**AC servo motor for machine axes**

**Who needs it and why**
- Builders of machine tools and handling machines drive feed axes from a digital drive in a cabinet. They need a motor that bolts to existing flanges and plugs into existing cables.

**Performance**
- 14.5 N m continuous, up to 3000 rpm, without a fan in 40 °C air
- 45.1 N m for short accelerations
- Rotor inertia under 0.0035 kg m²
- Balance grade G 2.5
- No holding brake

**Supply and feedback**
- 300 V DC bus; 24.1 A continuous, 75 A peak (amplitude)
- Position absolute within one turn; sine and cosine signals of 1 Vpp; 8 V DC supply; motor data stored in the motor

**Loads and life**
- 560 N across the middle of the shaft end, or 180 N along it
- 20,000 h bearing life at 3000 rpm

**Must fit**
- Flange 140 mm square; pilot 110 j6, 3.5 mm high; four 11 mm holes on a 165 mm circle; four M8 threads on a 130 mm circle
- M10 bolts go in from the motor side
- Shaft end 24 k6 x 50 mm, plain, with an M8 centre thread
- Power plug M36 x 1, leaving to the rear; feedback plug M23 x 1, 12 contacts

**Limits**
- 350 mm behind the flange face, 135 mm above the axis, 20 kg
- IP65 against coolant and dust; class F insulation
- Feedback unit replaceable without opening the motor proper

**Business**
- 1,500 a year
- Middle price: cost matters, after accuracy and life
- We have general machining, sheet, winding, painting and electronics shops, and regular suppliers of mouldings, forgings, castings, profiles, pressed parts and catalogue components.

**Design reasoning**

**1. What the machine does to the motor**

- Bearings 198 mm apart, the front one 47.5 mm behind the load, turn 560 N into 560 × 245.5 / 198 = 694 N at the front and 134 N at the rear.
- The peak torque of 45.1 N m passes through the shaft, the rotor fits, the stator's seat and the flange joint.
- Heat leaves mostly through the outer skin and the flange.

**2. How thick and how long a rotor**

I choose a permanent-magnet rotor, because an induction rotor adds its own losses and there is no fan. A 140 mm flange leaves room for a 124 mm stator. I give it a 76 mm bore and a 120 mm stack.

- With the same turns and current, an 84 mm bore needs only 109 mm of stack. But inertia rises by 35 %, to about 0.0039 kg m², over the limit, and the slots lose 4 of their 14 mm depth.
- A 66 mm bore needs 138 mm of stack. That still fits, but it adds 18 mm of sheets, copper and housing for a lower inertia that the brief doesn't ask for.

There are six poles, 18 slots and nine coils of 19 turns, three coils in series per phase. With an estimated 2.6 mWb per pole, torque is 1.5 × 3 × 57 × 0.0026 = 0.67 N m per ampere. That gives 16 N m at 24.1 A and 50 N m at 75 A, before saturation and friction.

Four rows of samarium-cobalt magnets sit on four solid cores, each turned 5° from the last. The four steps spread over one 20° slot pitch and cut cogging. A magnet of 37 g at about 34 mm radius pulls outward with some 125 N at 3000 rpm. A 0.4 mm glass bandage holds it at about 10 MPa, far below its strength, and leaves 0.6 mm of running gap.

**3. Heat out, torque held**

A coil of 195 g is 8.2 m of 2.65 mm² copper, or 0.053 ohm. The copper loss is 3 × 17² × 0.16 = 139 W cold and about 190 W hot. Iron loss comes on top, and the winding's temperature must be worked out from both.

The housing is an extrusion of 6063-T6 with 24 cooling grooves and eight screw channels in its section. A cast frame with 2° of draft would change by 7.4 mm a side over its 212 mm, more than the 7 mm wall. The section is a cross with open corners. From the centre of each M10 bolt to the housing is 12.3 mm, so a 20 mm washer fits.

The stack is 124.08 mm in a 124 mm bore. Heating the housing to 150 °C opens it by 0.37 mm. Aluminium outgrows steel, so with both parts 59 K warmer the 0.08 mm grip is gone. Retaining compound backs the fit; over the whole seat, peak torque asks only 0.016 MPa of it. Behind it stand two 4 mm pins in a keyway: 45.1 / 0.0612 = 737 N, or 29 MPa of shear. Their line contact on the sheets has yet to be calculated.

**4. Keeping the 0.6 mm gap even**

Both end shields centre on spigots 0.02 mm smaller than their seats. With js6 on JS7, each shield sits at most 0.026 mm off centre. The shields are gravity die castings in A356. At 1,500 a year a steel die is reasonable, and turning gives the seats.

**5. Shaft and bearings**

- **Front:** a 6006, held both ways. With about 25 N of rotor weight it carries 720 N. At a 13.2 kN rating that is (13,200 / 720)³ million turns, or 34,000 h at 3000 rpm. A larger 62 mm bearing isn't needed. C3 clearance allows for the press fit and a warm inner ring.
- **Rear:** a 6205, floating against a 150 N wave spring. Fixing both bearings would load them as the aluminium grows. An O-ring stops the outer ring creeping.
- **Shaft:** C45. Peak torque puts 16 × 45,100 / (π × 24³) = 17 MPa into the shaft end, and 560 N bends it with 10 MPa. Tripled for the sharp shoulder, they combine to 92 MPa, against some 250 MPa in fatigue.

**6. Feedback that doesn't read the motor's bearings**

The drive supplies 8 V DC and no carrier, so a resolver doesn't suit. A glass disc straight on the motor shaft would be shorter, but its signal would include the 0.02 mm of play that the floating rear bearing has in its seat. I use a complete optical encoder with two small preloaded bearings. Its hub sits on a 1:10 cone.

Bolted down rigidly, the encoder would fight the motor's bearings. A 0.5 mm spring-steel arm holds it against turning and yields sideways at about 86 N/mm, so 0.05 mm of run-out costs 4.3 N.

**7. Cables in, coolant out**

- The power leads pass a grommet in the housing and rise into a bought right-angle connector whose outlet faces the rear. It opens on a sloping face, so the contacts are crimped outside it.
- The connector and earth lug stand on a milled pad free of paint.
- A latching plug joins the twelve-core feedback harness to the encoder board.
- O-rings seal both spigots and the cover; flat gaskets seal the connectors; a lip seal runs on the shaft. The shield and cover screws stand outside the O-rings and need no sealing.

**8. Making**

- Housing: extruded, sawn, bored, milled, tapped, painted.
- Shields and encoder cover: gravity die cast with 2° draft, then machined.
- Stator sheets: 360,000 a year, stamped in a progressive die.
- Rotor cores: sintered, then bored, faced and drilled.
- Shaft: turned, seal track hardened, seats ground.
- Encoder body, hub and balance rings: turned from bar.
- Bearing retainer, torque arm, nameplate: laser cut.
- Encoder board: etched and fitted with its components.
- Gasket under the power connector: die cut from sheet.
- Bought: bearings, seals, magnets, wire, slot insulation, connectors, disc, reading head, screws.

**9. Assembly and service**

1. Bond the sheets, line the slots, pull in the coils, tie and impregnate.
2. Pin the housing, heat it and drop the stator in from the rear. Draw the leads out.
3. Press rings and cores on the shaft; add magnets and bandage; balance; press on the rear bearing.
4. Fit the front bearing and retainer in the front shield, press in the rotor, then add circlip and seal from the front.
5. Screw on the rear shield. Lower the rotor in, guided at both ends against the magnets' pull.
6. Fit the connectors, then the encoder, turned by 70° to pass the harness and turned back on its ledge.
7. Measure the commutation offset, store it and close the cover.

To replace the encoder, remove the cover, the harness plug and the arm's two outer screws. Then slacken the hub screw and jack the hub off with an M10 screw.

**10. Check against the brief**

| Target | Verdict |
|---|---|
| 14.5 N m continuous, 40 °C, no fan | to be tested; 16 N m calculated, temperature open |
| 45.1 N m peak | to be tested; 50 N m before saturation |
| 3000 rpm on 300 V | to be tested; no-load voltage 57 × 0.0026 × 942 × √3 = 242 V |
| Inertia under 0.0035 kg m² | met, about 0.0029 |
| G 2.5 | to be tested on each rotor |
| Shaft loads | met; shaft 92 of 250 MPa, front bearing 720 N across or some 630 N along, spring included |
| 20,000 h | fatigue life met, 34,000 h; grease life to be tested |
| Feedback signals | to be tested, with absolute position and stored motor data |
| Flange, shaft end, plugs, bolt access | met: 140 mm square, pilot 110 x 3.5, circles 165 and 130, shaft end 24 x 50, M36 and M23, 12.3 mm beside each bolt |
| 350 mm behind flange | met, 316 with screw heads |
| 135 mm above axis | met, 121 |
| 20 kg | met, 16.5 estimated |
| IP65 | to be tested |
| Class F | materials chosen for it; temperature to be tested |
| Feedback unit replaceable | met, the rear shield stays on |
| No brake | met |
| Price | not costed |

What the design costs or leaves open:

- The hot stator relies on compound and pins.
- Three retainer screw holes run through the front shield and are sealed only by thread locker. They must become blind: 21.8 mm of metal is there for 13 mm of screw.
- Near 3000 rpm little voltage is left, so full peak torque belongs to lower speeds. The buyer still has to say up to what speed it is needed.
- A new encoder needs its offset measured again.
- Only 0.7 mm of wall remains under the rear pair of drilled holes for the power connector, so the drawing must limit their depth.

design.py (build123d, millimetres) builds the pieces and their assembly, and ends with product, the parts list, where each made piece names the folder of its shop programs. Its other words: bodies: what moves as one, the first standing still; joins: how the copies of a body hold; joints: a tree, each at 0 in the pose drawn; cables: drawn only; order: each copy with the way it comes from, and how far; show: about six seconds of the product at work; stands: false if it is held, hung or bolted down; mounted: what a wall, door or bench holds; in_place: wound, tied or threaded where it sits; carries: the load of its use; yearly: how many are made in a year; spec: the ratings, loads, sizes and flows of such a product; turn: leaves its place by turning; drives: what moves each axis; tools: tool points with their payload; tolerances: datums, sizes and fits that matter, by piece. Part 1 of 2:

FILE: design.py
import math

from build123d import *


# Round pieces are drawn along their own z, with y up. Stations (_X) count back from the flange face.
# A section is a list of (radius, z), with a third number where the corner is rounded.
DRAFT, CAST_R, BLEND_R = 2, 2, 1.5  # gravity die castings
SLOPE = math.tan(math.radians(DRAFT))
EDGE = 0.5  # lead-in chamfers
SCREW_HEADS = {2.5: (4.5, 2), 3: (5.5, 2.5), 4: (7, 3), 5: (8.5, 4), 6: (10, 5)}  # ISO 4762: head, key
PAN_HEADS = {2.5: (5, 2.1), 3: (5.6, 2.4), 4: (8, 3.1)}  # ISO 7045: head, height
PITCH = {2.5: 0.45, 3: 0.5, 4: 0.7, 5: 0.8, 6: 1, 8: 1.25, 10: 1.5}
CLEARANCE = {2.5: 2.7, 3: 3.4, 4: 4.5, 5: 5.5, 6: 6.6}
TAP_DRILL = {2.5: 2.05, 3: 2.5, 4: 3.3, 5: 4.2, 6: 5, 8: 6.8, 10: 8.5}
DRILL_POINT = 140
GASKET_T, GASKET_FREE = 1, 1.25  # flat gaskets: fitted and as cut

# Flange: IEC 60072 form B5 on the 165 circle, form B14 on the 130 circle, pilot 110 j6
FLANGE, FLANGE_R, FLANGE_T = 140, 10, 18
AXIS_HEIGHT = FLANGE / 2
PILOT_D, PILOT_H = 110, 3.5
MOUNT_CIRCLE, MOUNT_D = 165, 11
FACE_CIRCLE, FACE_THREAD = 130, (8, 12, 14.5)  # thread, tapped depth, drilled depth
DIAGONALS = (45, 135, 225, 315)
RECESS_RIM_D, RECESS_FLOOR_D, RECESS_Z = 103, 95, 7
NOTCH_ANGLES, NOTCH_SPAN = (60, 120, 240, 300), 24
SEAL_HUB_D, SEAL_HUB_Z = 57, 4
CHANNEL_CIRCLE = 142
FRONT_SCREW_ANGLES, REAR_SCREW_ANGLES = (60, 120, 240, 300), (30, 150, 210, 330)
COUNTERBORE_D, COUNTERBORE_DEPTH = 13.5, 8
BLIND_DEPTH = 12  # the four side holes are blind

# Bearings and shaft seal: bore, outside, width
FRONT_BEARING, FRONT_BEARING_X = (30, 55, 13), 16
REAR_BEARING, REAR_BEARING_X = (25, 52, 15), 213
SEAL, SEAL_X, SEAL_OVERSIZE = (30, 52, 7), 5, 0.3
TRACK_D, TRACK_LEAD_D, TRACK_LEAD_ANGLE = 29.9, 27.3, 20  # DIN 3760: 30 h11, low enough for the bearing to pass, and its lead-in cone
FRONT_CLIP = (28.6, 37, 1.5)  # DIN 471: groove, outside, thickness
CLIP_PLAY, THROAT_D = 0.1, 48
TIGHT, SLIDING = 0.01, 0.02  # on the diameter of bearing seats

# Inside of the front shield
WEB_Z = 15
FRONT_BEARING_END, NIP = FRONT_BEARING_X + FRONT_BEARING[2], 0.2  # the outer ring stands proud, so the retainer squeezes it
FRONT_HUB_D, FRONT_HUB_Z = 68, FRONT_BEARING_END - NIP
RETAINER_CIRCLE, RETAINER_ANGLES, RETAINER_SCREW = 68, (0, 120, 240), 5
RETAINER_D, RETAINER_BORE, RETAINER_T = 80, 49, 3
RETAINER_BOSS_D = 11
RIB_T, RIB_H, RIBS = 5, 7, 6
SPIGOT_L, SPIGOT_WALL, SPIGOT_PLAY = 8, 6, 0.02
SHIELD_CORD, SHIELD_GROOVE = 2, (2.7, 1.6)  # O-ring groove: width, depth
DOWEL_D, DOWEL_L, DOWEL_DEPTH, DOWEL_SEAT, DOWEL_HOLE, DOWEL_AT = 4, 12, 8, 3.98, 4.1, (20, -64)

# Housing
HOUSING, HOUSING_L, ARM, WAIST_D = 138, 212, 92, 140
GROOVE_W, GROOVES = 3, ((30, 5), (36, 2.5), (42, 6))  # from the middle of a side, depth
FRONT_SEAT_D, REAR_SEAT_D = 122, 124.5
SHIELD_THREAD = (6, 18)  # thread, tapped depth
REAR_X = FLANGE_T + HOUSING_L
PLATE, PLATE_T, PLATE_AT = (75, 40), 0.5, (70, 6)  # nameplate: station, height over the axis
RIVET_D, RIVET_L, RIVET_SPAN = 2, 4, 70

# Stator: 18 slots, nine coils of 19 turns in star
STACK_X, STACK_L, SHEET_T = 60, 120, 0.5
SHEETS = round(STACK_L / SHEET_T)
STATOR_D, STATOR_BORE, STATOR_SHRINK = 124, 76, 0.08
KEY_PIN_XS, KEY_PIN_L, KEY_PIN_R, KEYWAY = (100, 170), 8, 60.3, (DOWEL_HOLE, 60)  # two pins from below clock the stack; keyway: width, radius of its floor
SLOTS, TOOTH_W, SLOT_MOUTH, SLOT_NEAR, SLOT_FAR, SLOT_R = 18, 7, 3, 39.5, 53.5, 2
SLOT_ANGLE, PUNCH_R = 360 / SLOTS, 0.25
LINER_T, SLOT_PLAY, CUFF = 0.3, 0.05, 3
WEDGE_T, WEDGE_R, WEDGE_LAP = 0.5, 0.5, 4  # a cap whose legs lap inside the liner: thickness, inner radius, depth
LACING, LACING_R, LACING_TAPE, LACING_AT = (18.2, 19.5), 4, (2, 0.6), (49.2, 14.5)  # LACING_AT: radius, height over the cuff
THERMISTOR, THERMISTOR_SUNK = (8, 4, 3.5), 1.2
COIL_SPAN = 3 * SLOT_ANGLE
# End turn: angle, radius, height over the cuff, half width along the radius, half width across it; 57 wires fill two thirds of each section
END_TURN = [(-30, 46.8, 0, 6.5, 4.3), (-29, 46.2, 5.5, 5.3, 5.3), (-22, 44.6, 13.5, 4.2, 6.7), (-11, 44.8, 19.5, 4.2, 6.7), (0, 49, 21, 4.5, 6.3),
            (11, 53.4, 19, 4.2, 6.7), (22, 53.6, 13, 4.2, 6.7), (29, 49.3, 5.5, 5.3, 5.3), (30, 46.8, 0, 6.5, 4.3)]
NOSE = END_TURN[len(END_TURN) // 2]
THERMISTOR_Z = CUFF + NOSE[2] - NOSE[4] + THERMISTOR_SUNK - THERMISTOR[2] / 2  # over the stack
COIL_ANGLES = [90 + 2 * SLOT_ANGLE * k for k in range(SLOTS // 2)]
SLOT_ANGLES = [SLOT_ANGLE * k for k in range(SLOTS)]

# Rotor: six poles, four rows of magnets with a step skew of one slot pitch
POLES, ROWS = 6, 4  # each row sits on a solid core, which sees a steady field
ROW_L, SKEW = STACK_L / ROWS, SLOT_ANGLE / ROWS
CORE_FLATS, CORE_D, CORE_BORE, CORE_SHRINK = 62, 71.6, 32, 0.05
CORE_HOLE_D, CORE_HOLE_CIRCLE, NIB_R = 6, 48, 0.5
CORE_DOWEL_R, CORE_DOWEL_ANGLE = 28, 90  # a dowel in each core's back sets the skew of the next
MAGNET_W, MAGNET_D, MAGNET_PLAY, BANDAGE_T = 30, 74, 0.2, 0.4
RING_D, RING_T, RING_SHRINK = 72, 5, 0.08  # warm brass gives up 0.03 of it

# Shaft end: DIN 748, 24 k6 x 50, plain
SHAFT_END_D, SHAFT_END_L = 24, 50
SHAFT_END_THREAD, SHAFT_END_CENTRE_D, STUB_CENTRE_D, CENTRE_ANGLE = (8, 19, 25), 12.2, 6.7, 60  # DIN 332 D
COLLAR_D, NECK_D = 37, 20
STUB_D, STUB_X, STUB_L, STUB_TAPER, STUB_THREAD = 10, 240, 14, 1 / 10, (4, 13, 16)  # the encoder's 1:10 cone
CAP_D, CAP_BORE, CAP_L, CAP_R, CAP_X = 28, 23.6, 53.5, 8, -1  # a shipping cap

# Rear shield, from its joint with the housing
REAR_PLATE_T = 5
REAR_HUB_D, REAR_THROAT_D = 64, 22
REAR_SPRING = (44, REAR_BEARING[1], 0.5, 3, 4.5, 4)  # bore, outside, thickness, fitted and free height, waves: 150 N
CREEP_CORD, CREEP_GROOVE = 1.5, (2, 1.25)  # an O-ring in the seat keeps the floating ring from turning
NECK_L, NECK_BORE, FLOOR_Z, LEDGE_Z, LEDGE_BORE = 40, 76, 7, 13, 60
LEDGE_RELIEF = (32.6, 10, 1.5, 144)  # under the torque arm: radius, width, depth, angle spanned
LIP_D, LIP_L, LIP_PLAY, COVER_CORD, COVER_GROOVE = 83, 6, 0.1, 1.5, (2, 1.2)
PAD_W, PAD_OUT, PAD_Z, PAD_BORE, PAD_THREAD = 28, 49, 23, 20, (2.5, 7, 7.8)
FEEDBACK_FLANGE, FEEDBACK_FLANGE_T, FEEDBACK_HOLES, FEEDBACK_D, FEEDBACK_L = 26, 3, 19.8, 23, 18  # M23 x 1 flange socket

# Encoder cover
COVER_X, COVER_L, COVER_D = REAR_X + NECK_L, 42, 90
COVER_BORE, COVER_WALL = 78, 4
COVER_CIRCLE, COVER_BOSS_D, COVER_THREAD = 91, 9, (4, 10, 12)

# Encoder, from the base of its body
ARM_T, ARM_D, ARM_WINDOW, ARM_TAB, ARM_SLIT = 0.5, 74, 26, 7, 1.2
LEAF_W, LEAF_SPAN, BODY_LEAF, FOOT_LEAF = 1, 40, 22, 28  # the last two: from the axis to the leaves' inner edges
ARM_FOOT_CIRCLE, ARM_FOOT_ANGLES, ARM_FOOT_THREAD = 68, (90, 270), (3, 7, 8.5)
ARM_BODY_CIRCLE, ARM_BODY_ANGLES, ARM_BODY_THREAD = 34, (0, 180), (3, 7, 8.5)
ARM_ENTRY_ANGLE = 70  # turned so, a flat of the arm passes the harness in the neck
ENCODER_X = REAR_X + LEDGE_Z + ARM_T
ENCODER_D, ENCODER_L, ENCODER_BOSS_D, ENCODER_BOSS_H, ENCODER_LAND_D, DISC_ROOM_D = 58, 29, 42, 2.5, 21.5, 46
ENCODER_BEARING, ENCODER_BEARING_Z = (15, 24, 5), (1, 14)
DISC_FLOOR_Z = ENCODER_BEARING_Z[1] + ENCODER_BEARING[2]
ENCODER_CLIP = (14.3, 19, 1)  # DIN 471
ENCODER_SPRING = (15.2, 18.2, 0.15, 1, 1.8, 3)  # 10 N through both bearings
DISC_D, DISC_BORE, DISC_T, DISC_Z, DISC_PLAY = 44, 14, 1, 24, 0.15  # the play lets its track be centred on the running hub before the glue sets
HUB_L, HUB_SHOULDER_D, HUB_FLANGE_D, HUB_SCREW_Z = 37, 17.5, 24, 23
JACK_THREAD = (10, 9)  # thread, tapped depth: a screw in it bears on the slackened hub screw and lifts the hub off its cone
HUB_BASE = ENCODER_X - STUB_X
HEAD_PLAY, BOND_GAP = 0.2, 0.03
HEAD_W, HEAD_REACH, HEAD_GAP, HEAD_PINS, HEAD_PIN_Y, PIN_PITCH = 18, 15, 3, 8, 26, 2
HEAD_SEAT_Y, HEAD_SEAT_Z, HEAD_FOOT_T, HEAD_SCREW_SPAN, HEAD_SCREW_Z, HEAD_THREAD = 25, 8, 3, 11, 13.5, (2.5, 6, 7.5)
BOARD_D, BOARD_BORE, BOARD_T = 60, 18, 1.6
BOARD_CIRCLE, BOARD_ANGLES, BOARD_THREAD = 52, (30, 150, 270), (2.5, 6, 7.5)
BOARD_POST_D, BOARD_POST_H = 5, 1
HEADER_COLUMNS, HEADER_Y, HEADER, HEADER_FLOOR = 6, -19, (16.1, 6, 5.6), 1.5  # Harwin Datamate L-Tek, 2 x 6
BOARD_X = ENCODER_X + ENCODER_L

# Power connector, from the middle of its base, in the motor's own directions
ELBOW_X, ELBOW_BASE, ELBOW_BASE_T, ELBOW_HOLES, ELBOW_THREAD = 200, 48, 3, 39, (4, 7.1, 8.2)
BARE_PAD, BARE_PAD_R, BARE_PAD_DEPTH = 50, 5.5, 0.3  # milled and kept free of paint, for the earth lug and the elbow's feet
BARE_PAD_Z = AXIS_HEIGHT + HOUSING / 2 - BARE_PAD_DEPTH
ELBOW_Z = BARE_PAD_Z + GASKET_T
RISER_X, RISER_W, RISER_H, RISER_R = (-9, 15), 40, 49, 5
HOOD_FRONT, HOOD_BACK, HOOD_W, HOOD_Z, HOOD_BROW = -23, 12, 28, (8, 51), (13, 11)
SEAM_ANGLE, EAR_T, EAR_SCREW, EAR_THREAD_L = 48, 5, (33, 17), 9  # the hood lies on one sloping face; EAR_SCREW: up that face, across it
HOOD_GASKET, HOOD_PLAY = (4, 52), 0.2  # from and to where up that face
CHEEKS = [(-22, 26, 9, 23), (-12, 39, 15, 29), (-9, 40, 17, 31)]  # x, width, from and to what height
LEAD_ROOM = (28, 22, 43)
MOUTH_Z, MOUTH_X, MOUTH_T, MOUTH_NECK_D, MOUTH_BORE, CONNECTOR_SCREW = 29.5, 24, 7, 30.5, 27, 3
SOCKET_FLANGE, SOCKET_FLANGE_T, SOCKET_HOLES, SOCKET_D, SOCKET_L = 38, 4, 31, 36, 27  # the barrel takes an M36 x 1 coupling nut
SOCKET_X = ELBOW_X + MOUTH_X + MOUTH_T + GASKET_T
POWER_PIN_D, CONTACT_TAIL, FEEDBACK_TAIL = 3.6, 6, 4
POWER_PINS = {"U": (7, -3), "V": (0, -8), "W": (-7, -3), "PE": (0, 3)}
SIGNAL_PINS = [(-4, 10), (4, 10), (-9.5, 5), (9.5, 5)]  # thermistor and the free brake pair
GASKET_WINDOW, GASKET_ARM, ELBOW_FOOT_D = (31, 24, 4), 30, 8
WINDOW, WINDOW_X, GROMMET_T, GROMMET_L = (14, 20, 4), 207, 1, 7.5  # way for the leads through the housing
EARTH_X, EARTH_SCREW, LUG_T, LUG_REACH, LUG_H = 191, 4, 1, 7.5, 9
EARTH_WASHER = (4.3, 8, 0.5)  # DIN 6798 A, pressed flat
EARTH_CLIP_W, EARTH_CLIP_T, EARTH_CLIP_L = 4, 0.4, 2
POWER_BORE, FEEDBACK_BORE, INSERT_SUNK = MOUTH_BORE - 2.5, PAD_BORE - 2.5, 2


def polar(radius, angle):
    return radius * math.cos(math.radians(angle)), radius * math.sin(math.radians(angle))


def on_circle(diameter, angles):
    return [polar(diameter / 2, angle) for angle in angles]


def square(span):
    return [(u * span / 2, v * span / 2) for u, v in ((1, 1), (-1, 1), (-1, -1), (1, -1))]


def outline(points, plane=Plane.XZ):
    """A closed sketch through the points; a third number rounds that corner."""
    with BuildSketch(plane) as sketch:
        Polygon(*[point[:2] for point in points], align=None)
        for u, v, radius in (point for point in points if len(point) == 3):
            fillet(sketch.vertices().sort_by_distance((u, v, 0))[0], radius)
    return sketch.sketch


def tapped_hole(thread, tapped, drilled):
    """The room of a blind tapped hole, down from z = 0, with the drill's point."""
    core = TAP_DRILL[thread] / 2
    point = core / math.tan(math.radians(DRILL_POINT / 2))
    with BuildPart() as hole:
        revolve(outline([(0, 0), (thread / 2, 0), (thread / 2, -tapped), (core, -tapped), (core, -drilled), (0, -drilled - point)]), Axis.Z)
    return hole.part


def drilled_hole(diameter, depth):
    """The same for a plain one."""
    point = diameter / 2 / math.tan(math.radians(DRILL_POINT / 2))
    with BuildPart() as hole:
        revolve(outline([(0, 0), (diameter / 2, 0), (diameter / 2, -depth), (0, -depth - point)]), Axis.Z)
    return hole.part


def facing_front(z):
    """A face that looks toward the shaft end. Its y runs the other way."""
    return Plane((0, 0, z), x_dir=(1, 0, 0), z_dir=(0, 0, -1))


def spigot(diameter, root, way, length=SPIGOT_L, groove=SHIELD_GROOVE, play=SPIGOT_PLAY):
    """The outside of a spigot with its O-ring groove, from the root to the chamfered end."""
    radius, (width, depth) = (diameter - play) / 2, groove
    near, far = root + way * (length - width) / 2, root + way * (length + width) / 2
    bottom = diameter / 2 - depth
    return [(radius, root), (radius, near), (bottom, near), (bottom, far), (radius, far), (radius, root + way * (length - EDGE)), (radius - EDGE, root + way * length)]


# ---------------------------------------------------------------- front shield
FRONT_SPIGOT_BORE = FRONT_SEAT_D - 2 * SPIGOT_WALL
FRONT_RECESS = [(RECESS_RIM_D / 2, -PILOT_H), (RECESS_FLOOR_D / 2, RECESS_Z, 2), (SEAL_HUB_D / 2 + 2, RECESS_Z, 2), (SEAL_HUB_D / 2, SEAL_HUB_Z)]
FRONT_SEAL_BORE = [(SEAL[1] / 2 + EDGE, SEAL_HUB_Z), (SEAL[1] / 2, SEAL_HUB_Z + EDGE), (SEAL[1] / 2, SEAL_X + SEAL[2]), (THROAT_D / 2, SEAL_X + SEAL[2])]
FRONT_BEARING_BORE = [(THROAT_D / 2, FRONT_BEARING_X), (FRONT_BEARING[1] / 2, FRONT_BEARING_X), (FRONT_BEARING[1] / 2, FRONT_HUB_Z - EDGE), (FRONT_BEARING[1] / 2 + EDGE, FRONT_HUB_Z)]
FRONT_HOLLOW = [(FRONT_HUB_D / 2, FRONT_HUB_Z), (FRONT_HUB_D / 2 + (FRONT_HUB_Z - WEB_Z) * SLOPE, WEB_Z, 3),
                (FRONT_SPIGOT_BORE / 2 - (FLANGE_T + SPIGOT_L - WEB_Z) * SLOPE, WEB_Z, 3), (FRONT_SPIGOT_BORE / 2, FLANGE_T + SPIGOT_L)]
FRONT_SPIGOT = spigot(FRONT_SEAT_D, FLANGE_T, 1)
PILOT = [(PILOT_D / 2, 0), (PILOT_D / 2, EDGE - PILOT_H), (PILOT_D / 2 - EDGE, -PILOT_H)]
FRONT_SECTION = [*FRONT_RECESS, *FRONT_SEAL_BORE, *FRONT_BEARING_BORE, *FRONT_HOLLOW, *FRONT_SPIGOT[::-1], (FRONT_SPIGOT[0][0], 0), *PILOT]


def front_shield_body(section, stock=0):
    """The flange round a turned section, with its ribs, screw bosses and notches; stock lies on its flat faces."""
    with BuildPart() as body:
        with BuildSketch(Plane.XY.offset(-stock)):
            RectangleRounded(FLANGE + 2 * stock * SLOPE, FLANGE + 2 * stock * SLOPE, FLANGE_R + stock * SLOPE)
        extrude(amount=FLANGE_T + 2 * stock, taper=DRAFT)
        Cylinder(FRONT_SEAT_D / 2 - 3, 4 * FLANGE_T, mode=Mode.SUBTRACT)
        revolve(outline(section), Axis.Z)
        with BuildSketch(Plane.XY.offset(WEB_Z - 1)):  # ribs
            with PolarLocations((FRONT_HUB_D + FRONT_SPIGOT_BORE) / 4, RIBS, 30):
                Rectangle((FRONT_SPIGOT_BORE - FRONT_HUB_D) / 2 + 3, RIB_T)
        extrude(amount=RIB_H + 1, taper=DRAFT)
        fillet(body.edges(Select.NEW), CAST_R)
        with Locations(Plane.XY.offset(WEB_Z - 1)), Locations(*on_circle(RETAINER_CIRCLE, RETAINER_ANGLES)):
            height = FRONT_HUB_Z + stock - WEB_Z + 1
            Cone(RETAINER_BOSS_D / 2 + height * SLOPE, RETAINER_BOSS_D / 2, height, align=(Align.CENTER, Align.CENTER, Align.MIN))
        notch = [(RECESS_FLOOR_D / 2 - 3, RECESS_Z), (RECESS_RIM_D / 2 - 0.8, RECESS_Z, 1), (RECESS_RIM_D / 2 - 0.2, -PILOT_H), (RECESS_FLOOR_D / 2 - 3, -PILOT_H)]
        for angle in NOTCH_ANGLES:
            revolve(outline(notch, Plane.XZ.rotated((0, 0, angle - NOTCH_SPAN / 2))), Axis.Z, NOTCH_SPAN, mode=Mode.SUBTRACT)
    return body.part


def make_front_shield():
    with BuildPart() as shield:
        add(front_shield_body(FRONT_SECTION))
        chamfer(shield.faces().filter_by(Plane.XY).filter_by_position(Axis.Z, -EDGE, EDGE).sort_by(SortBy.AREA)[-1].outer_wire().edges(), EDGE)
        with Locations(facing_front(0)):
            with Locations(*on_circle(MOUNT_CIRCLE, DIAGONALS)):
                CounterSinkHole(MOUNT_D / 2, MOUNT_D / 2 + EDGE, counter_sink_angle=90)
            with Locations(*on_circle(FACE_CIRCLE, DIAGONALS)):
                CounterSinkHole(FACE_THREAD[0] / 2, FACE_THREAD[0] / 2 + EDGE, FACE_THREAD[1], 90)
                add(tapped_hole(*FACE_THREAD), mode=Mode.SUBTRACT)
            with Locations(*on_circle(CHANNEL_CIRCLE, FRONT_SCREW_ANGLES)):
                CounterBoreHole(CLEARANCE[SHIELD_THREAD[0]] / 2, COUNTERBORE_D / 2, COUNTERBORE_DEPTH)
            with Locations(*on_circle(CHANNEL_CIRCLE, REAR_SCREW_ANGLES)):
                Hole(COUNTERBORE_D / 2, BLIND_DEPTH)
        with Locations(*on_circle(RETAINER_CIRCLE, RETAINER_ANGLES)):
            Hole(RETAINER_SCREW / 2)
        with Locations((*DOWEL_AT, FLANGE_T)):
            Hole(DOWEL_HOLE / 2, DOWEL_L - DOWEL_DEPTH + 1)
    return shield.part


def make_bearing_retainer():
    with BuildPart() as retainer:
        with BuildSketch():
            Circle(RETAINER_D / 2)
            Circle(RETAINER_BORE / 2, mode=Mode.SUBTRACT)
            with Locations(*on_circle(RETAINER_CIRCLE, RETAINER_ANGLES)):
                Circle(CLEARANCE[RETAINER_SCREW] / 2, mode=Mode.SUBTRACT)
        extrude(amount=RETAINER_T)
    return retainer.part


# ---------------------------------------------------------------- housing
HOUSING_BORE = [(FRONT_SEAT_D / 2 + EDGE, 0), (FRONT_SEAT_D / 2, 3 * EDGE), (FRONT_SEAT_D / 2, STACK_X - FLANGE_T), (STATOR_D / 2, STACK_X - FLANGE_T),
                (STATOR_D / 2, STACK_X + STACK_L - FLANGE_T + 2), (REAR_SEAT_D / 2, STACK_X + STACK_L - FLANGE_T + 4),
                (REAR_SEAT_D / 2, HOUSING_L - 3 * EDGE), (REAR_SEAT_D / 2 + EDGE, HOUSING_L)]
RIVET_XS = (PLATE_AT[0] - RIVET_SPAN / 2, PLATE_AT[0] + RIVET_SPAN / 2)


def body_outline():
    """The cross that housing and rear shield share; its corners are open for the mounting bolts."""
    with BuildSketch() as sketch:
        Rectangle(HOUSING, ARM)
        Rectangle(ARM, HOUSING)
        with BuildSketch():
            Circle(WAIST_D / 2)
            Rectangle(HOUSING - 4, HOUSING - 4, mode=Mode.INTERSECT)
        fillet([v for v in sketch.vertices() if math.hypot(v.X, v.Y) < WAIST_D / 2 + 1], 5)
        fillet([v for v in sketch.vertices() if max(abs(v.X), abs(v.Y)) > HOUSING / 2 - 1], 1)
    return sketch.sketch


def housing_profile():
    """The extruded outside, with its cooling grooves and eight screw channels."""
    with BuildSketch() as sketch:
        add(body_outline())
        for across, depth in GROOVES:
            with PolarLocations(HOUSING / 2, 4), Locations((0, across), (0, -across)):
                SlotOverall(2 * depth, GROOVE_W, mode=Mode.SUBTRACT)
        with Locations(*on_circle(CHANNEL_CIRCLE, FRONT_SCREW_ANGLES + REAR_SCREW_ANGLES)):
            Circle(TAP_DRILL[SHIELD_THREAD[0]] / 2, mode=Mode.SUBTRACT)
    return sketch.sketch


def make_housing():
    top = Plane((0, HOUSING / 2 - BARE_PAD_DEPTH, -FLANGE_T), x_dir=(0, 0, 1), z_dir=(0, 1, 0))  # its x is the station
    with BuildPart() as housing:
        extrude(housing_profile(), HOUSING_L)
        revolve(outline([(0, 0), *HOUSING_BORE, (0, HOUSING_L)]), Axis.Z, mode=Mode.SUBTRACT)
        for z, angles in ((0, FRONT_SCREW_ANGLES), (HOUSING_L, REAR_SCREW_ANGLES)):
            with Locations((0, 0, z)):
                with Locations(*on_circle(CHANNEL_CIRCLE, angles)):
                    Hole(SHIELD_THREAD[0] / 2, SHIELD_THREAD[1])
                with Locations(DOWEL_AT):
                    Hole(DOWEL_SEAT / 2, DOWEL_DEPTH)
        with BuildSketch(top):
            with Locations((ELBOW_X, 0)):
                RectangleRounded(BARE_PAD, BARE_PAD, BARE_PAD_R)
        extrude(amount=BARE_PAD_DEPTH, mode=Mode.SUBTRACT)
        with BuildSketch(top):
            with Locations((WINDOW_X, 0)):
                RectangleRounded(*WINDOW)
            with Locations((EARTH_X, 0)):
                Circle(EARTH_SCREW / 2)
        extrude(amount=-HOUSING / 4, mode=Mode.SUBTRACT)
        with Locations(top), Locations((ELBOW_X, 0)), Locations(*square(ELBOW_HOLES)):
            add(tapped_hole(*ELBOW_THREAD), mode=Mode.SUBTRACT)
        with BuildSketch(Plane.YZ.offset(-HOUSING / 2)):
            with Locations(*[(PLATE_AT[1], x - FLANGE_T) for x in RIVET_XS]):
                Circle(RIVET_D / 2)
        extrude(amount=RIVET_L, mode=Mode.SUBTRACT)
        with BuildSketch(Plane.XZ):
            with Locations(*[(0, x - FLANGE_T) for x in KEY_PIN_XS]):
                Circle(DOWEL_SEAT / 2)
        extrude(amount=HOUSING / 2, mode=Mode.SUBTRACT)
    return housing.part


def make_nameplate():
    with BuildPart() as plate:
        with BuildSketch():
            RectangleRounded(*PLATE, 1)
            with GridLocations(RIVET_SPAN, 1, 2, 1):
                Circle(RIVET_D / 2 + 0.1, mode=Mode.SUBTRACT)
        extrude(amount=PLATE_T)
    return plate.part


# ---------------------------------------------------------------- stator
def slot_flank(x, inset=0):
    """Half the width of a slot at x, between teeth with parallel sides."""
    half = math.radians(SLOT_ANGLE / 2)
    return x * math.tan(half) - (TOOTH_W / 2 + inset) / math.cos(half)


def mirrored(side):
    return side + [(x, -y, *radius) for x, y, *radius in side[::-1]]


def slot_corner(inset):
    return SLOT_FAR - inset, slot_flank(SLOT_FAR - inset, inset), SLOT_R - inset


def cut_edge(x, inset, thickness):
    """The square end of a strip that lies along the slot's flank: outer corner, inner corner."""
    across = polar(thickness, SLOT_ANGLE / 2 - 90)
    return [(x, slot_flank(x, inset)), (x + across[0], slot_flank(x, inset) + across[1])]


SLOT = mirrored([(STATOR_BORE / 2 - 1, SLOT_MOUTH / 2), (SLOT_NEAR, SLOT_MOUTH / 2), (SLOT_NEAR, slot_flank(SLOT_NEAR)), slot_corner(0)])
LINED = SLOT_PLAY + LINER_T
WEDGED = LINED + SLOT_PLAY
LINER_NEAR, WEDGE_NEAR = SLOT_NEAR + 2 * PUNCH_R, SLOT_NEAR + SLOT_PLAY
COIL_NEAR = WEDGE_NEAR + WEDGE_T
LINER_EDGE, WEDGE_EDGE = cut_edge(LINER_NEAR, SLOT_PLAY, LINER_T), cut_edge(LINER_NEAR + WEDGE_LAP, WEDGED, WEDGE_T)
LINER_OUTSIDE = [LINER_EDGE[0], slot_corner(SLOT_PLAY)]
WEDGE_OUTSIDE = [WEDGE_EDGE[0], (WEDGE_NEAR, slot_flank(WEDGE_NEAR, WEDGED), WEDGE_R + WEDGE_T)]
WEDGE_INSIDE = [WEDGE_EDGE[1], (COIL_NEAR, slot_flank(COIL_NEAR, WEDGED + WEDGE_T), WEDGE_R)]


def make_stator_lamination():
    slot = outline(SLOT, Plane.XY)
    with BuildPart() as sheet:
        with BuildSketch():
            Circle((STATOR_D + STATOR_SHRINK) / 2)
            Circle(STATOR_BORE / 2, mode=Mode.SUBTRACT)
            with PolarLocations(0, SLOTS):
                add(slot, mode=Mode.SUBTRACT)
            with Locations((0, -KEYWAY[1])):
                Rectangle(KEYWAY[0], KEYWAY[0], align=(Align.CENTER, Align.MAX), mode=Mode.SUBTRACT)
        extrude(amount=SHEET_T)
    return sheet.part


def make_slot_liner():
    """A folded sheet that lines the slot up to the tooth tips; its cuffs stand out of the stack."""
    with BuildPart() as liner:
        extrude(outline(mirrored(LINER_OUTSIDE) + mirrored([LINER_EDGE[1], slot_corner(LINED)])[::-1], Plane.XY), STACK_L + 2 * CUFF, dir=(0, 0, 1))
    return liner.part


def make_slot_wedge():
    """A folded cap under the tooth tips: from copper to iron is the length of its legs."""
    with BuildPart() as wedge:
        extrude(outline(mirrored(WEDGE_OUTSIDE) + mirrored(WEDGE_INSIDE)[::-1], Plane.XY), STACK_L + 2 * CUFF, dir=(0, 0, 1))
    return wedge.part


def make_coil():
    """Two slot sides and two end turns; one half of each turn passes inside its neighbour, the other outside."""
    half = STACK_L / 2 + CUFF
    path = [Vector(*polar(radius, angle), half + height) for angle, radius, height, _, _ in END_TURN]
    ways = [Vector(0, 0, 1), *(b - a for a, b in zip(path, path[2:])), Vector(0, 0, -1)]
    side = outline(mirrored([*WEDGE_INSIDE[::-1], cut_edge(LINER_NEAR + WEDGE_LAP + SLOT_PLAY, LINED, WEDGE_T)[0], slot_corner(LINED)]), Plane.XY)
    with BuildPart() as end_turn:
        for point, way, (angle, _, _, wide, thick) in zip(path, ways, END_TURN):
            outward = Vector(*polar(1, angle))
            with BuildSketch(Plane(point, x_dir=way.cross(outward).cross(way), z_dir=way)):
                Ellipse(wide, thick)
        loft()
    with BuildPart() as coil:
        with BuildSketch():
            with Locations(Rot(0, 0, -COIL_SPAN / 2), Rot(0, 0, COIL_SPAN / 2)):
                add(side)
        extrude(amount=half, both=True)
        add(end_turn.part)
        mirror(end_turn.part, Plane.XY)
    return coil.part


def make_lacing():
    """A turn of cord round two end turns where they cross."""
    length, width = LACING
    with BuildPart() as lacing:
        with BuildSketch(Plane.XZ.offset(-LACING_TAPE[0] / 2)):
            RectangleRounded(length + 2 * LACING_TAPE[1], width + 2 * LACING_TAPE[1], LACING_R + LACING_TAPE[1])
            RectangleRounded(length, width, LACING_R, mode=Mode.SUBTRACT)
        extrude(amount=LACING_TAPE[0])
    return lacing.part


def make_thermistor():
    """A sleeved bead, bedded under the nose of an end turn."""
    coil = make_coil()
    with BuildPart() as sensor:
        with Locations((NOSE[1], 0, STACK_L / 2 + THERMISTOR_Z)):
            Box(*THERMISTOR)
        add(coil, mode=Mode.SUBTRACT)
    return sensor.part


# ---------------------------------------------------------------- rotor
STACK_END = STACK_X + STACK_L
JOURNAL_D, REAR_JOURNAL_D, CORE_SEAT_D = FRONT_BEARING[0] + TIGHT, REAR_BEARING[0] + TIGHT, CORE_BORE + CORE_SHRINK
RING_BORE = CORE_SEAT_D - RING_SHRINK
LEAD_D = CORE_SEAT_D - 2 * EDGE  # leads the core on, and is the rear bearing's shoulder
CLIP_X = FRONT_BEARING_X - FRONT_CLIP[2]
TRACK_X = (TRACK_D - TRACK_LEAD_D) / 2 / math.tan(math.radians(TRACK_LEAD_ANGLE))
# Steps of the shaft behind the front bearing: diameter, from, to
SHAFT_STEPS = [(COLLAR_D, FRONT_BEARING_END, STACK_X - RING_T), (CORE_SEAT_D, STACK_X - RING_T, STACK_END + RING_T + 1), (LEAD_D, STACK_END + RING_T + 1, REAR_BEARING_X),
               (REAR_JOURNAL_D, REAR_BEARING_X, REAR_BEARING_X + REAR_BEARING[2] + 1), (NECK_D, REAR_BEARING_X + REAR_BEARING[2] + 1, STUB_X - 1)]


def stepped(steps):
    """The contour of a stepped shaft, each free corner chamfered."""
    points = []
    for k, (d, start, end) in enumerate(steps):
        rises, falls = k == 0 or steps[k - 1][0] < d, k == len(steps) - 1 or steps[k + 1][0] < d
        points += [(d / 2 - EDGE, start), (d / 2, start + EDGE)] if rises else [(d / 2, start)]
        points += [(d / 2, end - EDGE), (d / 2 - EDGE, end)] if falls else [(d / 2, end)]
    return list(dict.fromkeys(points))


def stub_radius(z):
    """Of the encoder's cone, z behind the face of its hub."""
    return (STUB_D - STUB_TAPER * z) / 2


SHAFT_END = stepped([(SHAFT_END_D + TIGHT, -SHAFT_END_L, 0)])[:2] + [((SHAFT_END_D + TIGHT) / 2, 0)]
SEAL_TRACK = [(TRACK_LEAD_D / 2, 0), (TRACK_D / 2, TRACK_X), (TRACK_D / 2, FRONT_BEARING_X)]
FRONT_JOURNAL = [(JOURNAL_D / 2, FRONT_BEARING_X + EDGE), (JOURNAL_D / 2, FRONT_BEARING_END)]
STUB = [(stub_radius(-1), STUB_X - 1), (stub_radius(STUB_L - EDGE), STUB_X + STUB_L - EDGE), (stub_radius(STUB_L) - EDGE, STUB_X + STUB_L)]
SHAFT_CONTOUR = [*SHAFT_END, *SEAL_TRACK, *FRONT_JOURNAL, *stepped(SHAFT_STEPS), *STUB]


def make_shaft():
    with BuildPart() as shaft:
        revolve(outline([(0, -SHAFT_END_L), *SHAFT_CONTOUR, (0, STUB_X + STUB_L)]), Axis.Z)
        with BuildSketch(Plane.XY.offset(FRONT_BEARING_X)):
            Circle(COLLAR_D / 2)
            Circle(FRONT_CLIP[0] / 2, mode=Mode.SUBTRACT)
        extrude(amount=-FRONT_CLIP[2] - CLIP_PLAY, mode=Mode.SUBTRACT)
        for end, thread, mouth in ((facing_front(-SHAFT_END_L), SHAFT_END_THREAD, SHAFT_END_CENTRE_D), (Plane.XY.offset(STUB_X + STUB_L), STUB_THREAD, STUB_CENTRE_D)):
            with Locations(end):
                CounterSinkHole(thread[0] / 2, mouth / 2, thread[1], CENTRE_ANGLE)
                add(tapped_hole(*thread), mode=Mode.SUBTRACT)
    return shaft.part


CORE_DOWEL_AT, CORE_DOWEL_HOLE_AT = polar(CORE_DOWEL_R, CORE_DOWEL_ANGLE), polar(CORE_DOWEL_R, CORE_DOWEL_ANGLE - SKEW)


def core_outline():
    """Six flats for the magnets, with a nib between each two."""
    with BuildSketch() as sketch:
        Circle(CORE_D / 2)
        with PolarLocations(CORE_FLATS / 2, POLES):
            Rectangle(10, MAGNET_W + MAGNET_PLAY, align=(Align.MIN, Align.CENTER), mode=Mode.SUBTRACT)
        fillet(sketch.vertices().sort_by_distance((0, 0, 0))[-2 * POLES:], NIB_R)
    return sketch.sketch


def make_rotor_core():
    with BuildPart() as core:
        extrude(core_outline(), ROW_L)
        Hole(CORE_BORE / 2)
        chamfer(core.edges().filter_by(GeomType.CIRCLE).filter_by(lambda edge: math.isclose(edge.radius, CORE_BORE / 2)), EDGE)
        with PolarLocations(CORE_HOLE_CIRCLE / 2, POLES):
            Hole(CORE_HOLE_D / 2)
        with Locations((*CORE_DOWEL_AT, ROW_L)):
            add(drilled_hole(DOWEL_SEAT, DOWEL_DEPTH), mode=Mode.SUBTRACT)
        with Locations(CORE_DOWEL_HOLE_AT), Locations(facing_front(0)):
            add(drilled_hole(DOWEL_HOLE, DOWEL_L - DOWEL_DEPTH + 1), mode=Mode.SUBTRACT)
    return core.part


def make_magnet():
    with BuildPart() as magnet:
        with BuildSketch():
            Circle(MAGNET_D / 2)
            with Locations((CORE_FLATS / 2, 0)):
                Rectangle(10, MAGNET_W, align=(Align.MIN, Align.CENTER), mode=Mode.INTERSECT)
        extrude(amount=ROW_L - MAGNET_PLAY)
    return magnet.part


def ring(bore, outside, width):
    with BuildPart() as part:
        with BuildSketch():
            Circle(outside / 2)
            Circle(bore / 2, mode=Mode.SUBTRACT)
        extrude(amount=width)
    return part.part


def make_bandage():
    return ring(MAGNET_D, MAGNET_D + 2 * BANDAGE_T, STACK_L)


def make_balance_ring():
    with BuildPart() as balance:
        add(ring(RING_BORE, RING_D, RING_T))
        chamfer(balance.edges().filter_by(GeomType.CIRCLE), EDGE)
    return balance.part


def make_shaft_cap():
    wall = (CAP_D - CAP_BORE) / 2
    section = [(0, -CAP_L), (CAP_D / 2, -CAP_L, CAP_R), (CAP_D / 2, 0), (CAP_BORE / 2, 0), (CAP_BORE / 2, wall - CAP_L, CAP_R / 2), (0, wall - CAP_L)]
    with BuildPart() as cap:
        revolve(outline(section), Axis.Z)
    return cap.part


# ---------------------------------------------------------------- rear shield and cover
REAR_HUB_Z = REAR_BEARING_X - REAR_X - 1
SPRING_SEAT_Z = REAR_BEARING_X + REAR_BEARING[2] + REAR_SPRING[3] - REAR_X
CREEP_Z = REAR_BEARING_X + REAR_BEARING[2] / 2 - REAR_X
REAR_SPIGOT_BORE = REAR_SEAT_D - 2 * SPIGOT_WALL
COVER_MOUTH_D = COVER_D + 2 * COVER_L * SLOPE
COVER_MOUTH_BOSS_D = COVER_BOSS_D + 2 * COVER_L * SLOPE
NECK_ROOT_D, REAR_WEB_Z, REAR_LAND_D = COVER_MOUTH_D + 2 * NECK_L * SLOPE, REAR_PLATE_T + 1.5, 112
REAR_SPIGOT = spigot(REAR_SEAT_D, 0, -1)
LIP = spigot(LIP_D, NECK_L, 1, LIP_L, COVER_GROOVE, LIP_PLAY)
REAR_HOLLOW = [(REAR_SPIGOT_BORE / 2, -SPIGOT_L), (REAR_SPIGOT_BORE / 2 - SPIGOT_L * SLOPE, 0, 3), (REAR_HUB_D / 2 - REAR_HUB_Z * SLOPE, 0, 3), (REAR_HUB_D / 2, REAR_HUB_Z)]
REAR_BORE_R = (REAR_BEARING[1] + SLIDING) / 2
REAR_BEARING_BORE = [(REAR_BORE_R + EDGE, REAR_HUB_Z), (REAR_BORE_R, REAR_HUB_Z + EDGE), (REAR_BORE_R, SPRING_SEAT_Z), (REAR_THROAT_D / 2, SPRING_SEAT_Z)]
ENCODER_ROOM = [(REAR_THROAT_D / 2, FLOOR_Z), (LEDGE_BORE / 2, FLOOR_Z), (LEDGE_BORE / 2, LEDGE_Z), (NECK_BORE / 2, LEDGE_Z),
                (NECK_BORE / 2, NECK_L + LIP_L - EDGE), (NECK_BORE / 2 + EDGE, NECK_L + LIP_L)]
NECK = [(COVER_MOUTH_D / 2, NECK_L), (NECK_ROOT_D / 2 - REAR_WEB_Z * SLOPE, REAR_WEB_Z, 3), (REAR_LAND_D / 2, REAR_WEB_Z)]
REAR_SECTION = [*REAR_SPIGOT, *REAR_HOLLOW, *REAR_BEARING_BORE, *ENCODER_ROOM, *LIP[::-1], *NECK, (REAR_LAND_D / 2, REAR_PLATE_T), (REAR_SPIGOT[0][0], REAR_PLATE_T)]
PAD_STEP_Z = PAD_Z - PAD_W / 2


def rear_shield_body(section, stock=0):
    """The plate round a turned section, with its ribs, four screw bosses and the socket's pad; stock lies on its flat faces."""
    with BuildPart() as body:
        extrude(Pos(0, 0, -stock) * body_outline(), REAR_PLATE_T + 2 * stock, taper=DRAFT)
        Cylinder(REAR_SEAT_D / 2 - 3, NECK_L, mode=Mode.SUBTRACT)
        revolve(outline(section), Axis.Z)
        with BuildSketch(facing_front(1)):  # ribs
            with PolarLocations((REAR_HUB_D + REAR_SPIGOT_BORE) / 4, RIBS):
                Rectangle((REAR_SPIGOT_BORE - REAR_HUB_D) / 2 + 3, RIB_T)
        extrude(amount=RIB_H, taper=DRAFT)
        fillet(body.edges(Select.NEW), CAST_R)
        height = NECK_L + stock - REAR_PLATE_T
        with BuildPart(mode=Mode.PRIVATE) as bosses:
            with Locations((0, 0, REAR_PLATE_T)), Locations(*on_circle(COVER_CIRCLE, DIAGONALS)):
                root = COVER_MOUTH_BOSS_D / 2 + (NECK_L - REAR_PLATE_T) * SLOPE
                Cone(root, root - height * SLOPE, height, align=(Align.CENTER, Align.CENTER, Align.MIN))
            with BuildSketch(Plane.XY.offset(REAR_PLATE_T)):
                Rectangle(PAD_OUT + 2.5, PAD_W + 3, align=(Align.MIN, Align.CENTER))
            extrude(amount=height, taper=DRAFT)
            Cylinder(LIP_D / 2 + 1, 4 * NECK_L, mode=Mode.SUBTRACT)
        add(bosses.part)
        fillet(body.edges(Select.NEW).filter_by_position(Axis.Z, 0, NECK_L - 1), BLEND_R)
    return body.part


def make_rear_shield():
    pad = Plane((PAD_OUT, 0, PAD_Z), x_dir=(0, 1, 0), z_dir=(1, 0, 0))
    with BuildPart() as shield:
        add(rear_shield_body(REAR_SECTION))
        with Locations(*on_circle(CHANNEL_CIRCLE, REAR_SCREW_ANGLES)):
            Hole(CLEARANCE[SHIELD_THREAD[0]] / 2)
        with Locations(DOWEL_AT):
            Hole(DOWEL_HOLE / 2)
        with Locations((0, 0, CREEP_Z)):
            Cylinder(REAR_BEARING[1] / 2 + CREEP_GROOVE[1], CREEP_GROOVE[0], mode=Mode.SUBTRACT)
        radius, width, depth, span = LEDGE_RELIEF
        with BuildSketch(Plane.XY.offset(LEDGE_Z)):
            for angle in ARM_BODY_ANGLES:
                SlotArc(Edge.make_circle(radius, start_angle=angle - span / 2, end_angle=angle + span / 2), width)
        extrude(amount=-depth, mode=Mode.SUBTRACT)
        for z, circle, angles, thread in ((NECK_L, COVER_CIRCLE, DIAGONALS, COVER_THREAD), (LEDGE_Z, ARM_FOOT_CIRCLE, ARM_FOOT_ANGLES, ARM_FOOT_THREAD)):
            with Locations((0, 0, z)), Locations(*on_circle(circle, angles)):
                add(tapped_hole(*thread), mode=Mode.SUBTRACT)
        with Locations((PAD_OUT, 0, PAD_STEP_Z)):
            Box(PAD_W, 2 * PAD_W, NECK_L, align=(Align.MIN, Align.CENTER, Align.MIN), mode=Mode.SUBTRACT)
        with Locations(pad):
            Hole(PAD_BORE / 2, PAD_OUT - NECK_BORE / 2 + 3)
            with Locations(*square(FEEDBACK_HOLES)):
                add(tapped_hole(*PAD_THREAD), mode=Mode.SUBTRACT)
    return shield.part


COVER_SEAT = [(LIP_D / 2, LIP_L + EDGE), (LIP_D / 2, 2 * EDGE), (LIP_D / 2 + EDGE, 0)]


def cover_body(stock=0):
    """A cup with four screw bosses; stock lies on its mouth."""
    inside, height = COVER_BORE / 2, COVER_L + stock
    section = [(0, COVER_L), (COVER_D / 2 - EDGE, COVER_L), (COVER_D / 2 + EDGE * SLOPE, COVER_L - EDGE), (COVER_D / 2 + height * SLOPE, -stock),
               (inside + (height - COVER_WALL) * SLOPE, -stock), (inside, COVER_L - COVER_WALL, 3), (0, COVER_L - COVER_WALL)]
    with BuildPart() as body:
        with Locations((0, 0, -stock)), Locations(*on_circle(COVER_CIRCLE, DIAGONALS)):
            Cone(COVER_BOSS_D / 2 + height * SLOPE, COVER_BOSS_D / 2, height, align=(Align.CENTER, Align.CENTER, Align.MIN))
        Cylinder(LIP_D / 2 + 1, 4 * COVER_L, mode=Mode.SUBTRACT)
        revolve(outline(section), Axis.Z)
        fillet(body.edges(Select.NEW).filter_by_position(Axis.Z, COVER_L / 4, 3 * COVER_L / 4), BLEND_R)
    return body.part


def make_encoder_cover():
    with BuildPart() as cover:
        add(cover_body())
        revolve(outline([(0, LIP_L + EDGE), *COVER_SEAT, (0, 0)]), Axis.Z, mode=Mode.SUBTRACT)
        with Locations(*on_circle(COVER_CIRCLE, DIAGONALS)):
            Hole(CLEARANCE[COVER_THREAD[0]] / 2)
    return cover.part


# ---------------------------------------------------------------- encoder
SEAT_R = (ENCODER_BEARING[1] + BOND_GAP) / 2
ENCODER_OUTSIDE = [(ENCODER_BOSS_D / 2, 0), (ENCODER_BOSS_D / 2, ENCODER_BOSS_H), (ENCODER_D / 2 - EDGE, ENCODER_BOSS_H), (ENCODER_D / 2, ENCODER_BOSS_H + EDGE), (ENCODER_D / 2, ENCODER_L)]
ENCODER_UPPER_BORE = [(DISC_ROOM_D / 2, ENCODER_L), (DISC_ROOM_D / 2, DISC_FLOOR_Z), (SEAT_R + EDGE, DISC_FLOOR_Z), (SEAT_R, DISC_FLOOR_Z - EDGE),
                      (SEAT_R, ENCODER_BEARING_Z[1]), (ENCODER_LAND_D / 2, ENCODER_BEARING_Z[1])]
BASE_Z = ENCODER_BEARING_Z[0]  # of the body's base beside its two pads
ENCODER_LOWER_BORE = [(ENCODER_LAND_D / 2, BASE_Z + ENCODER_BEARING[2]), (SEAT_R, BASE_Z + ENCODER_BEARING[2]), (SEAT_R, BASE_Z + EDGE), (SEAT_R + EDGE + BASE_Z, 0)]
HUB_CLIP_Z = HUB_BASE + BASE_Z - ENCODER_SPRING[3]  # the face that the wave washer bears on
HUB_STEPS = [(ENCODER_BEARING[0] - BOND_GAP, 0, HUB_BASE + DISC_FLOOR_Z), (HUB_SHOULDER_D, HUB_BASE + DISC_FLOOR_Z, HUB_BASE + DISC_FLOOR_Z + 2),
             (HUB_FLANGE_D, HUB_BASE + DISC_FLOOR_Z + 2, HUB_BASE + DISC_Z), (DISC_BORE - DISC_PLAY, HUB_BASE + DISC_Z, HUB_L)]
HUB_BORE = [(stub_radius(0) + EDGE, 0), (stub_radius(EDGE), EDGE), (stub_radius(STUB_L + 1), STUB_L + 1), (CLEARANCE[STUB_THREAD[0]] / 2, STUB_L + 1)]
HEAD_SCREW_PLACES = [(side * HEAD_SCREW_SPAN / 2, HEAD_SCREW_Z) for side in (1, -1)]
HEAD_PIN_PLACES = [((k - (HEAD_PINS - 1) / 2) * PIN_PITCH, HEAD_PIN_Y) for k in range(HEAD_PINS)]
HEADER_PIN_PLACES = [((k - (HEADER_COLUMNS - 1) / 2) * PIN_PITCH, HEADER_Y + row * PIN_PITCH / 2) for row in (-1, 1) for k in range(HEADER_COLUMNS)]
PIN_D, PIN_HOLE = 0.5, 0.8


def on_head_seat(x, z, out=0):
    """A place on the flat that the reading head is screwed to."""
    return Location(Plane((x, HEAD_SEAT_Y + out, z), x_dir=(1, 0, 0), z_dir=(0, 1, 0)))

def make_encoder_body():
    with BuildPart() as body:
        revolve(outline([*ENCODER_OUTSIDE, *ENCODER_UPPER_BORE, *ENCODER_LOWER_BORE]), Axis.Z)
        with Locations((0, HEAD_REACH, DISC_FLOOR_Z)):  # the reading head slides in here
            Box(HEAD_W + HEAD_PLAY, ENCODER_D, ENCODER_L, align=(Align.CENTER, Align.MIN, Align.MIN), mode=Mode.SUBTRACT)
        with Locations((0, HEAD_SEAT_Y, HEAD_SEAT_Z)):  # and its foot stops on this flat
            Box(ENCODER_D, ENCODER_D, ENCODER_L, align=(Align.CENTER, Align.MIN, Align.MIN), mode=Mode.SUBTRACT)
        with Locations(*[on_head_seat(*at) for at in HEAD_SCREW_PLACES]):
            add(tapped_hole(*HEAD_THREAD), mode=Mode.SUBTRACT)
        with PolarLocations(ARM_TAB / 2, 2, 90):  # two pads are left for the torque arm
            Box(ENCODER_D, ENCODER_D, BASE_Z, align=(Align.MIN, Align.CENTER, Align.MIN), mode=Mode.SUBTRACT)
        with BuildSketch(Plane.XY.offset(ENCODER_L)):  # and three posts for the board, which keep its tracks and vias off the metal
            Circle(BOARD_D / 2)
            with Locations(*on_circle(BOARD_CIRCLE, BOARD_ANGLES)):
                Circle(BOARD_POST_D / 2, mode=Mode.SUBTRACT)
        extrude(amount=-BOARD_POST_H, mode=Mode.SUBTRACT)
        with Locations((0, 0, ENCODER_L)), Locations(*on_circle(BOARD_CIRCLE, BOARD_ANGLES)):
            add(tapped_hole(*BOARD_THREAD), mode=Mode.SUBTRACT)
        with Locations(*on_circle(ARM_BODY_CIRCLE, ARM_BODY_ANGLES)), Locations(facing_front(0)):
            add(tapped_hole(*ARM_BODY_THREAD), mode=Mode.SUBTRACT)
    return body.part


def make_encoder_hub():
    thread, core, end = JACK_THREAD[0] / 2, TAP_DRILL[JACK_THREAD[0]] / 2, HUB_L - JACK_THREAD[1]
    counterbore = [(thread, HUB_L), (thread, end), (core, end), (core, HUB_SCREW_Z), (HUB_BORE[-1][0], HUB_SCREW_Z)]
    with BuildPart() as hub:
        revolve(outline([*stepped(HUB_STEPS), *counterbore, *HUB_BORE[::-1]]), Axis.Z)
        with BuildSketch(Plane.XY.offset(HUB_CLIP_Z)):
            Circle(HUB_FLANGE_D / 2)
            Circle(ENCODER_CLIP[0] / 2, mode=Mode.SUBTRACT)
        extrude(amount=-ENCODER_CLIP[2] - CLIP_PLAY, mode=Mode.SUBTRACT)
    return hub.part


def make_torque_arm():
    """A stiff ring on two pairs of thin leaves at right angles: one pair yields along x, the other along y, neither to turning."""
    with BuildPart() as arm:
        with BuildSketch():
            Circle(ARM_D / 2)
            Rectangle(2 * BODY_LEAF - ARM_SLIT, ARM_WINDOW, mode=Mode.SUBTRACT)
            for radius, angle in ((BODY_LEAF - ARM_SLIT / 2, 0), (BODY_LEAF + LEAF_W + ARM_SLIT / 2, 0), (FOOT_LEAF - ARM_SLIT / 2, 90)):
                with PolarLocations(radius, 2, angle):
                    SlotOverall(LEAF_SPAN, ARM_SLIT, rotation=90, mode=Mode.SUBTRACT)
            with PolarLocations(FOOT_LEAF + LEAF_W, 2, 90):
                Rectangle(ARM_D, ARM_D, align=(Align.MIN, Align.CENTER), mode=Mode.SUBTRACT)
            for leaf, screw, angle in ((BODY_LEAF, ARM_BODY_CIRCLE / 2, 0), (FOOT_LEAF, ARM_FOOT_CIRCLE / 2, 90)):
                root = leaf + LEAF_W / 2
                with PolarLocations((root + screw) / 2, 2, angle):
                    Rectangle(abs(root - screw), ARM_TAB)
                with PolarLocations(screw, 2, angle):
                    Circle(ARM_TAB / 2)
                    Circle(CLEARANCE[ARM_FOOT_THREAD[0]] / 2, mode=Mode.SUBTRACT)
        extrude(amount=ARM_T)
    return arm.part


def make_encoder_board():
    with BuildPart() as board:
        with BuildSketch():
            Circle(BOARD_D / 2)
            Circle(BOARD_BORE / 2, mode=Mode.SUBTRACT)
            for places, diameter in ((on_circle(BOARD_CIRCLE, BOARD_ANGLES), CLEARANCE[BOARD_THREAD[0]]), (HEAD_PIN_PLACES + HEADER_PIN_PLACES, PIN_HOLE)):
                with Locations(*places):
                    Circle(diameter / 2, mode=Mode.SUBTRACT)
        extrude(amount=BOARD_T)
    return board.part


def make_reading_head():
    """A fork round the disc's edge, light source below, on a foot for two screws."""
    height, back = ENCODER_L - DISC_FLOOR_Z, HEAD_SEAT_Y + HEAD_FOOT_T
    with BuildPart() as head:
        with Locations((0, back, 0)):
            Box(HEAD_W, back - HEAD_REACH, height, align=(Align.CENTER, Align.MAX, Align.MIN))
            chamfer(head.edges().filter_by(Axis.Z).group_by(Axis.Y)[0], 2 * EDGE)
            Box(HEAD_W, HEAD_FOOT_T, DISC_FLOOR_Z - HEAD_SEAT_Z - 1, align=(Align.CENTER, Align.MAX, Align.MAX))
        with Locations(*[on_head_seat(x, z - DISC_FLOOR_Z) for x, z in HEAD_SCREW_PLACES]):
            Hole(CLEARANCE[HEAD_THREAD[0]] / 2, HEAD_FOOT_T)
        with Locations((0, 0, DISC_Z + DISC_T / 2 - DISC_FLOOR_Z)):
            Cylinder(DISC_ROOM_D / 2, HEAD_GAP, mode=Mode.SUBTRACT)
        with Locations((0, 0, height)), Locations(*HEAD_PIN_PLACES):
            Cylinder(PIN_D / 2, BOARD_T + 1, align=(Align.CENTER, Align.CENTER, Align.MIN))
    return head.part


def plug_outline(grow):
    """Two chamfered corners key the plug."""
    with BuildSketch() as sketch:
        with Locations((0, HEADER_Y)):
            Rectangle(HEADER[0] - 2.6 + 2 * grow, HEADER[1] - 1.6 + 2 * grow)
        chamfer(sketch.vertices().group_by(Axis.Y)[0], 0.8)
    return sketch.sketch


def make_board_header():
    with BuildPart() as header:
        with Locations((0, HEADER_Y, 0)):
            Box(*HEADER, align=(Align.CENTER, Align.CENTER, Align.MIN))
        extrude(Pos(0, 0, HEADER_FLOOR) * plug_outline(0), HEADER[2], mode=Mode.SUBTRACT)
        with Locations(*HEADER_PIN_PLACES):
            Cylinder(PIN_D / 2, BOARD_T + 1, align=(Align.CENTER, Align.CENTER, Align.MAX))
    return header.part


def make_harness_plug():
    """Its two latches are left off"""
    with BuildPart() as plug:
        extrude(Pos(0, 0, HEADER_FLOOR) * plug_outline(0.02), HEADER[2] + 1)
    return plug.part


# ---------------------------------------------------------------- connectors
def make_elbow_gasket():
    """A cross between the elbow's four feet, which stop its squeeze at a fifth."""
    with BuildPart() as gasket:
        with BuildSketch():
            Rectangle(ELBOW_BASE, GASKET_ARM)
            Rectangle(GASKET_ARM, ELBOW_BASE)
            RectangleRounded(*GASKET_WINDOW, mode=Mode.SUBTRACT)
        extrude(amount=GASKET_FREE)
    return gasket.part


def make_lead_grommet():
    """Lines the window; drawn 0.1 into its wall."""
    length, width, radius = WINDOW
    with BuildPart() as grommet:
        for grow, height in ((GROMMET_T, GASKET_T), (0.1, -GROMMET_L)):
            with BuildSketch():
                RectangleRounded(length + 2 * grow, width + 2 * grow, radius + grow)
                RectangleRounded(length - 2 * GROMMET_T, width - 2 * GROMMET_T, radius - GROMMET_T, mode=Mode.SUBTRACT)
            extrude(amount=height)
    return grommet.part


def socket_gasket(size, holes, screw, bore):
    with BuildPart() as gasket:
        with BuildSketch():
            RectangleRounded(size, size, (size - holes) / 2)
            Circle(bore / 2, mode=Mode.SUBTRACT)
            with Locations(*square(holes)):
                Circle(CLEARANCE[screw] / 2, mode=Mode.SUBTRACT)
        extrude(amount=GASKET_FREE)
    return gasket.part


SEAM_RUN, SEAM_RISE = polar(1, SEAM_ANGLE)
SEAM = Plane((HOOD_FRONT, 0, HOOD_Z[0]), x_dir=(SEAM_RUN, 0, SEAM_RISE), z_dir=(-SEAM_RISE, 0, SEAM_RUN))
EAR_PLACES = [(EAR_SCREW[0], side * EAR_SCREW[1]) for side in (1, -1)]
LEAD_ROOM_BACK = RISER_X[1] - 2


def lead_room():
    with BuildPart() as room:
        with Locations((LEAD_ROOM_BACK, 0, 0)):
            Box(*LEAD_ROOM, align=(Align.MAX, Align.CENTER, Align.MIN))
    return room.part


def riser():
    with BuildPart() as block:
        with BuildSketch(Plane.YZ.offset(RISER_X[0])) as section:
            Rectangle(RISER_W, RISER_H, align=(Align.CENTER, Align.MIN))
            fillet(section.vertices().group_by(Axis.Y)[-1], RISER_R)
        extrude(amount=RISER_X[1] - RISER_X[0])
    return block.part
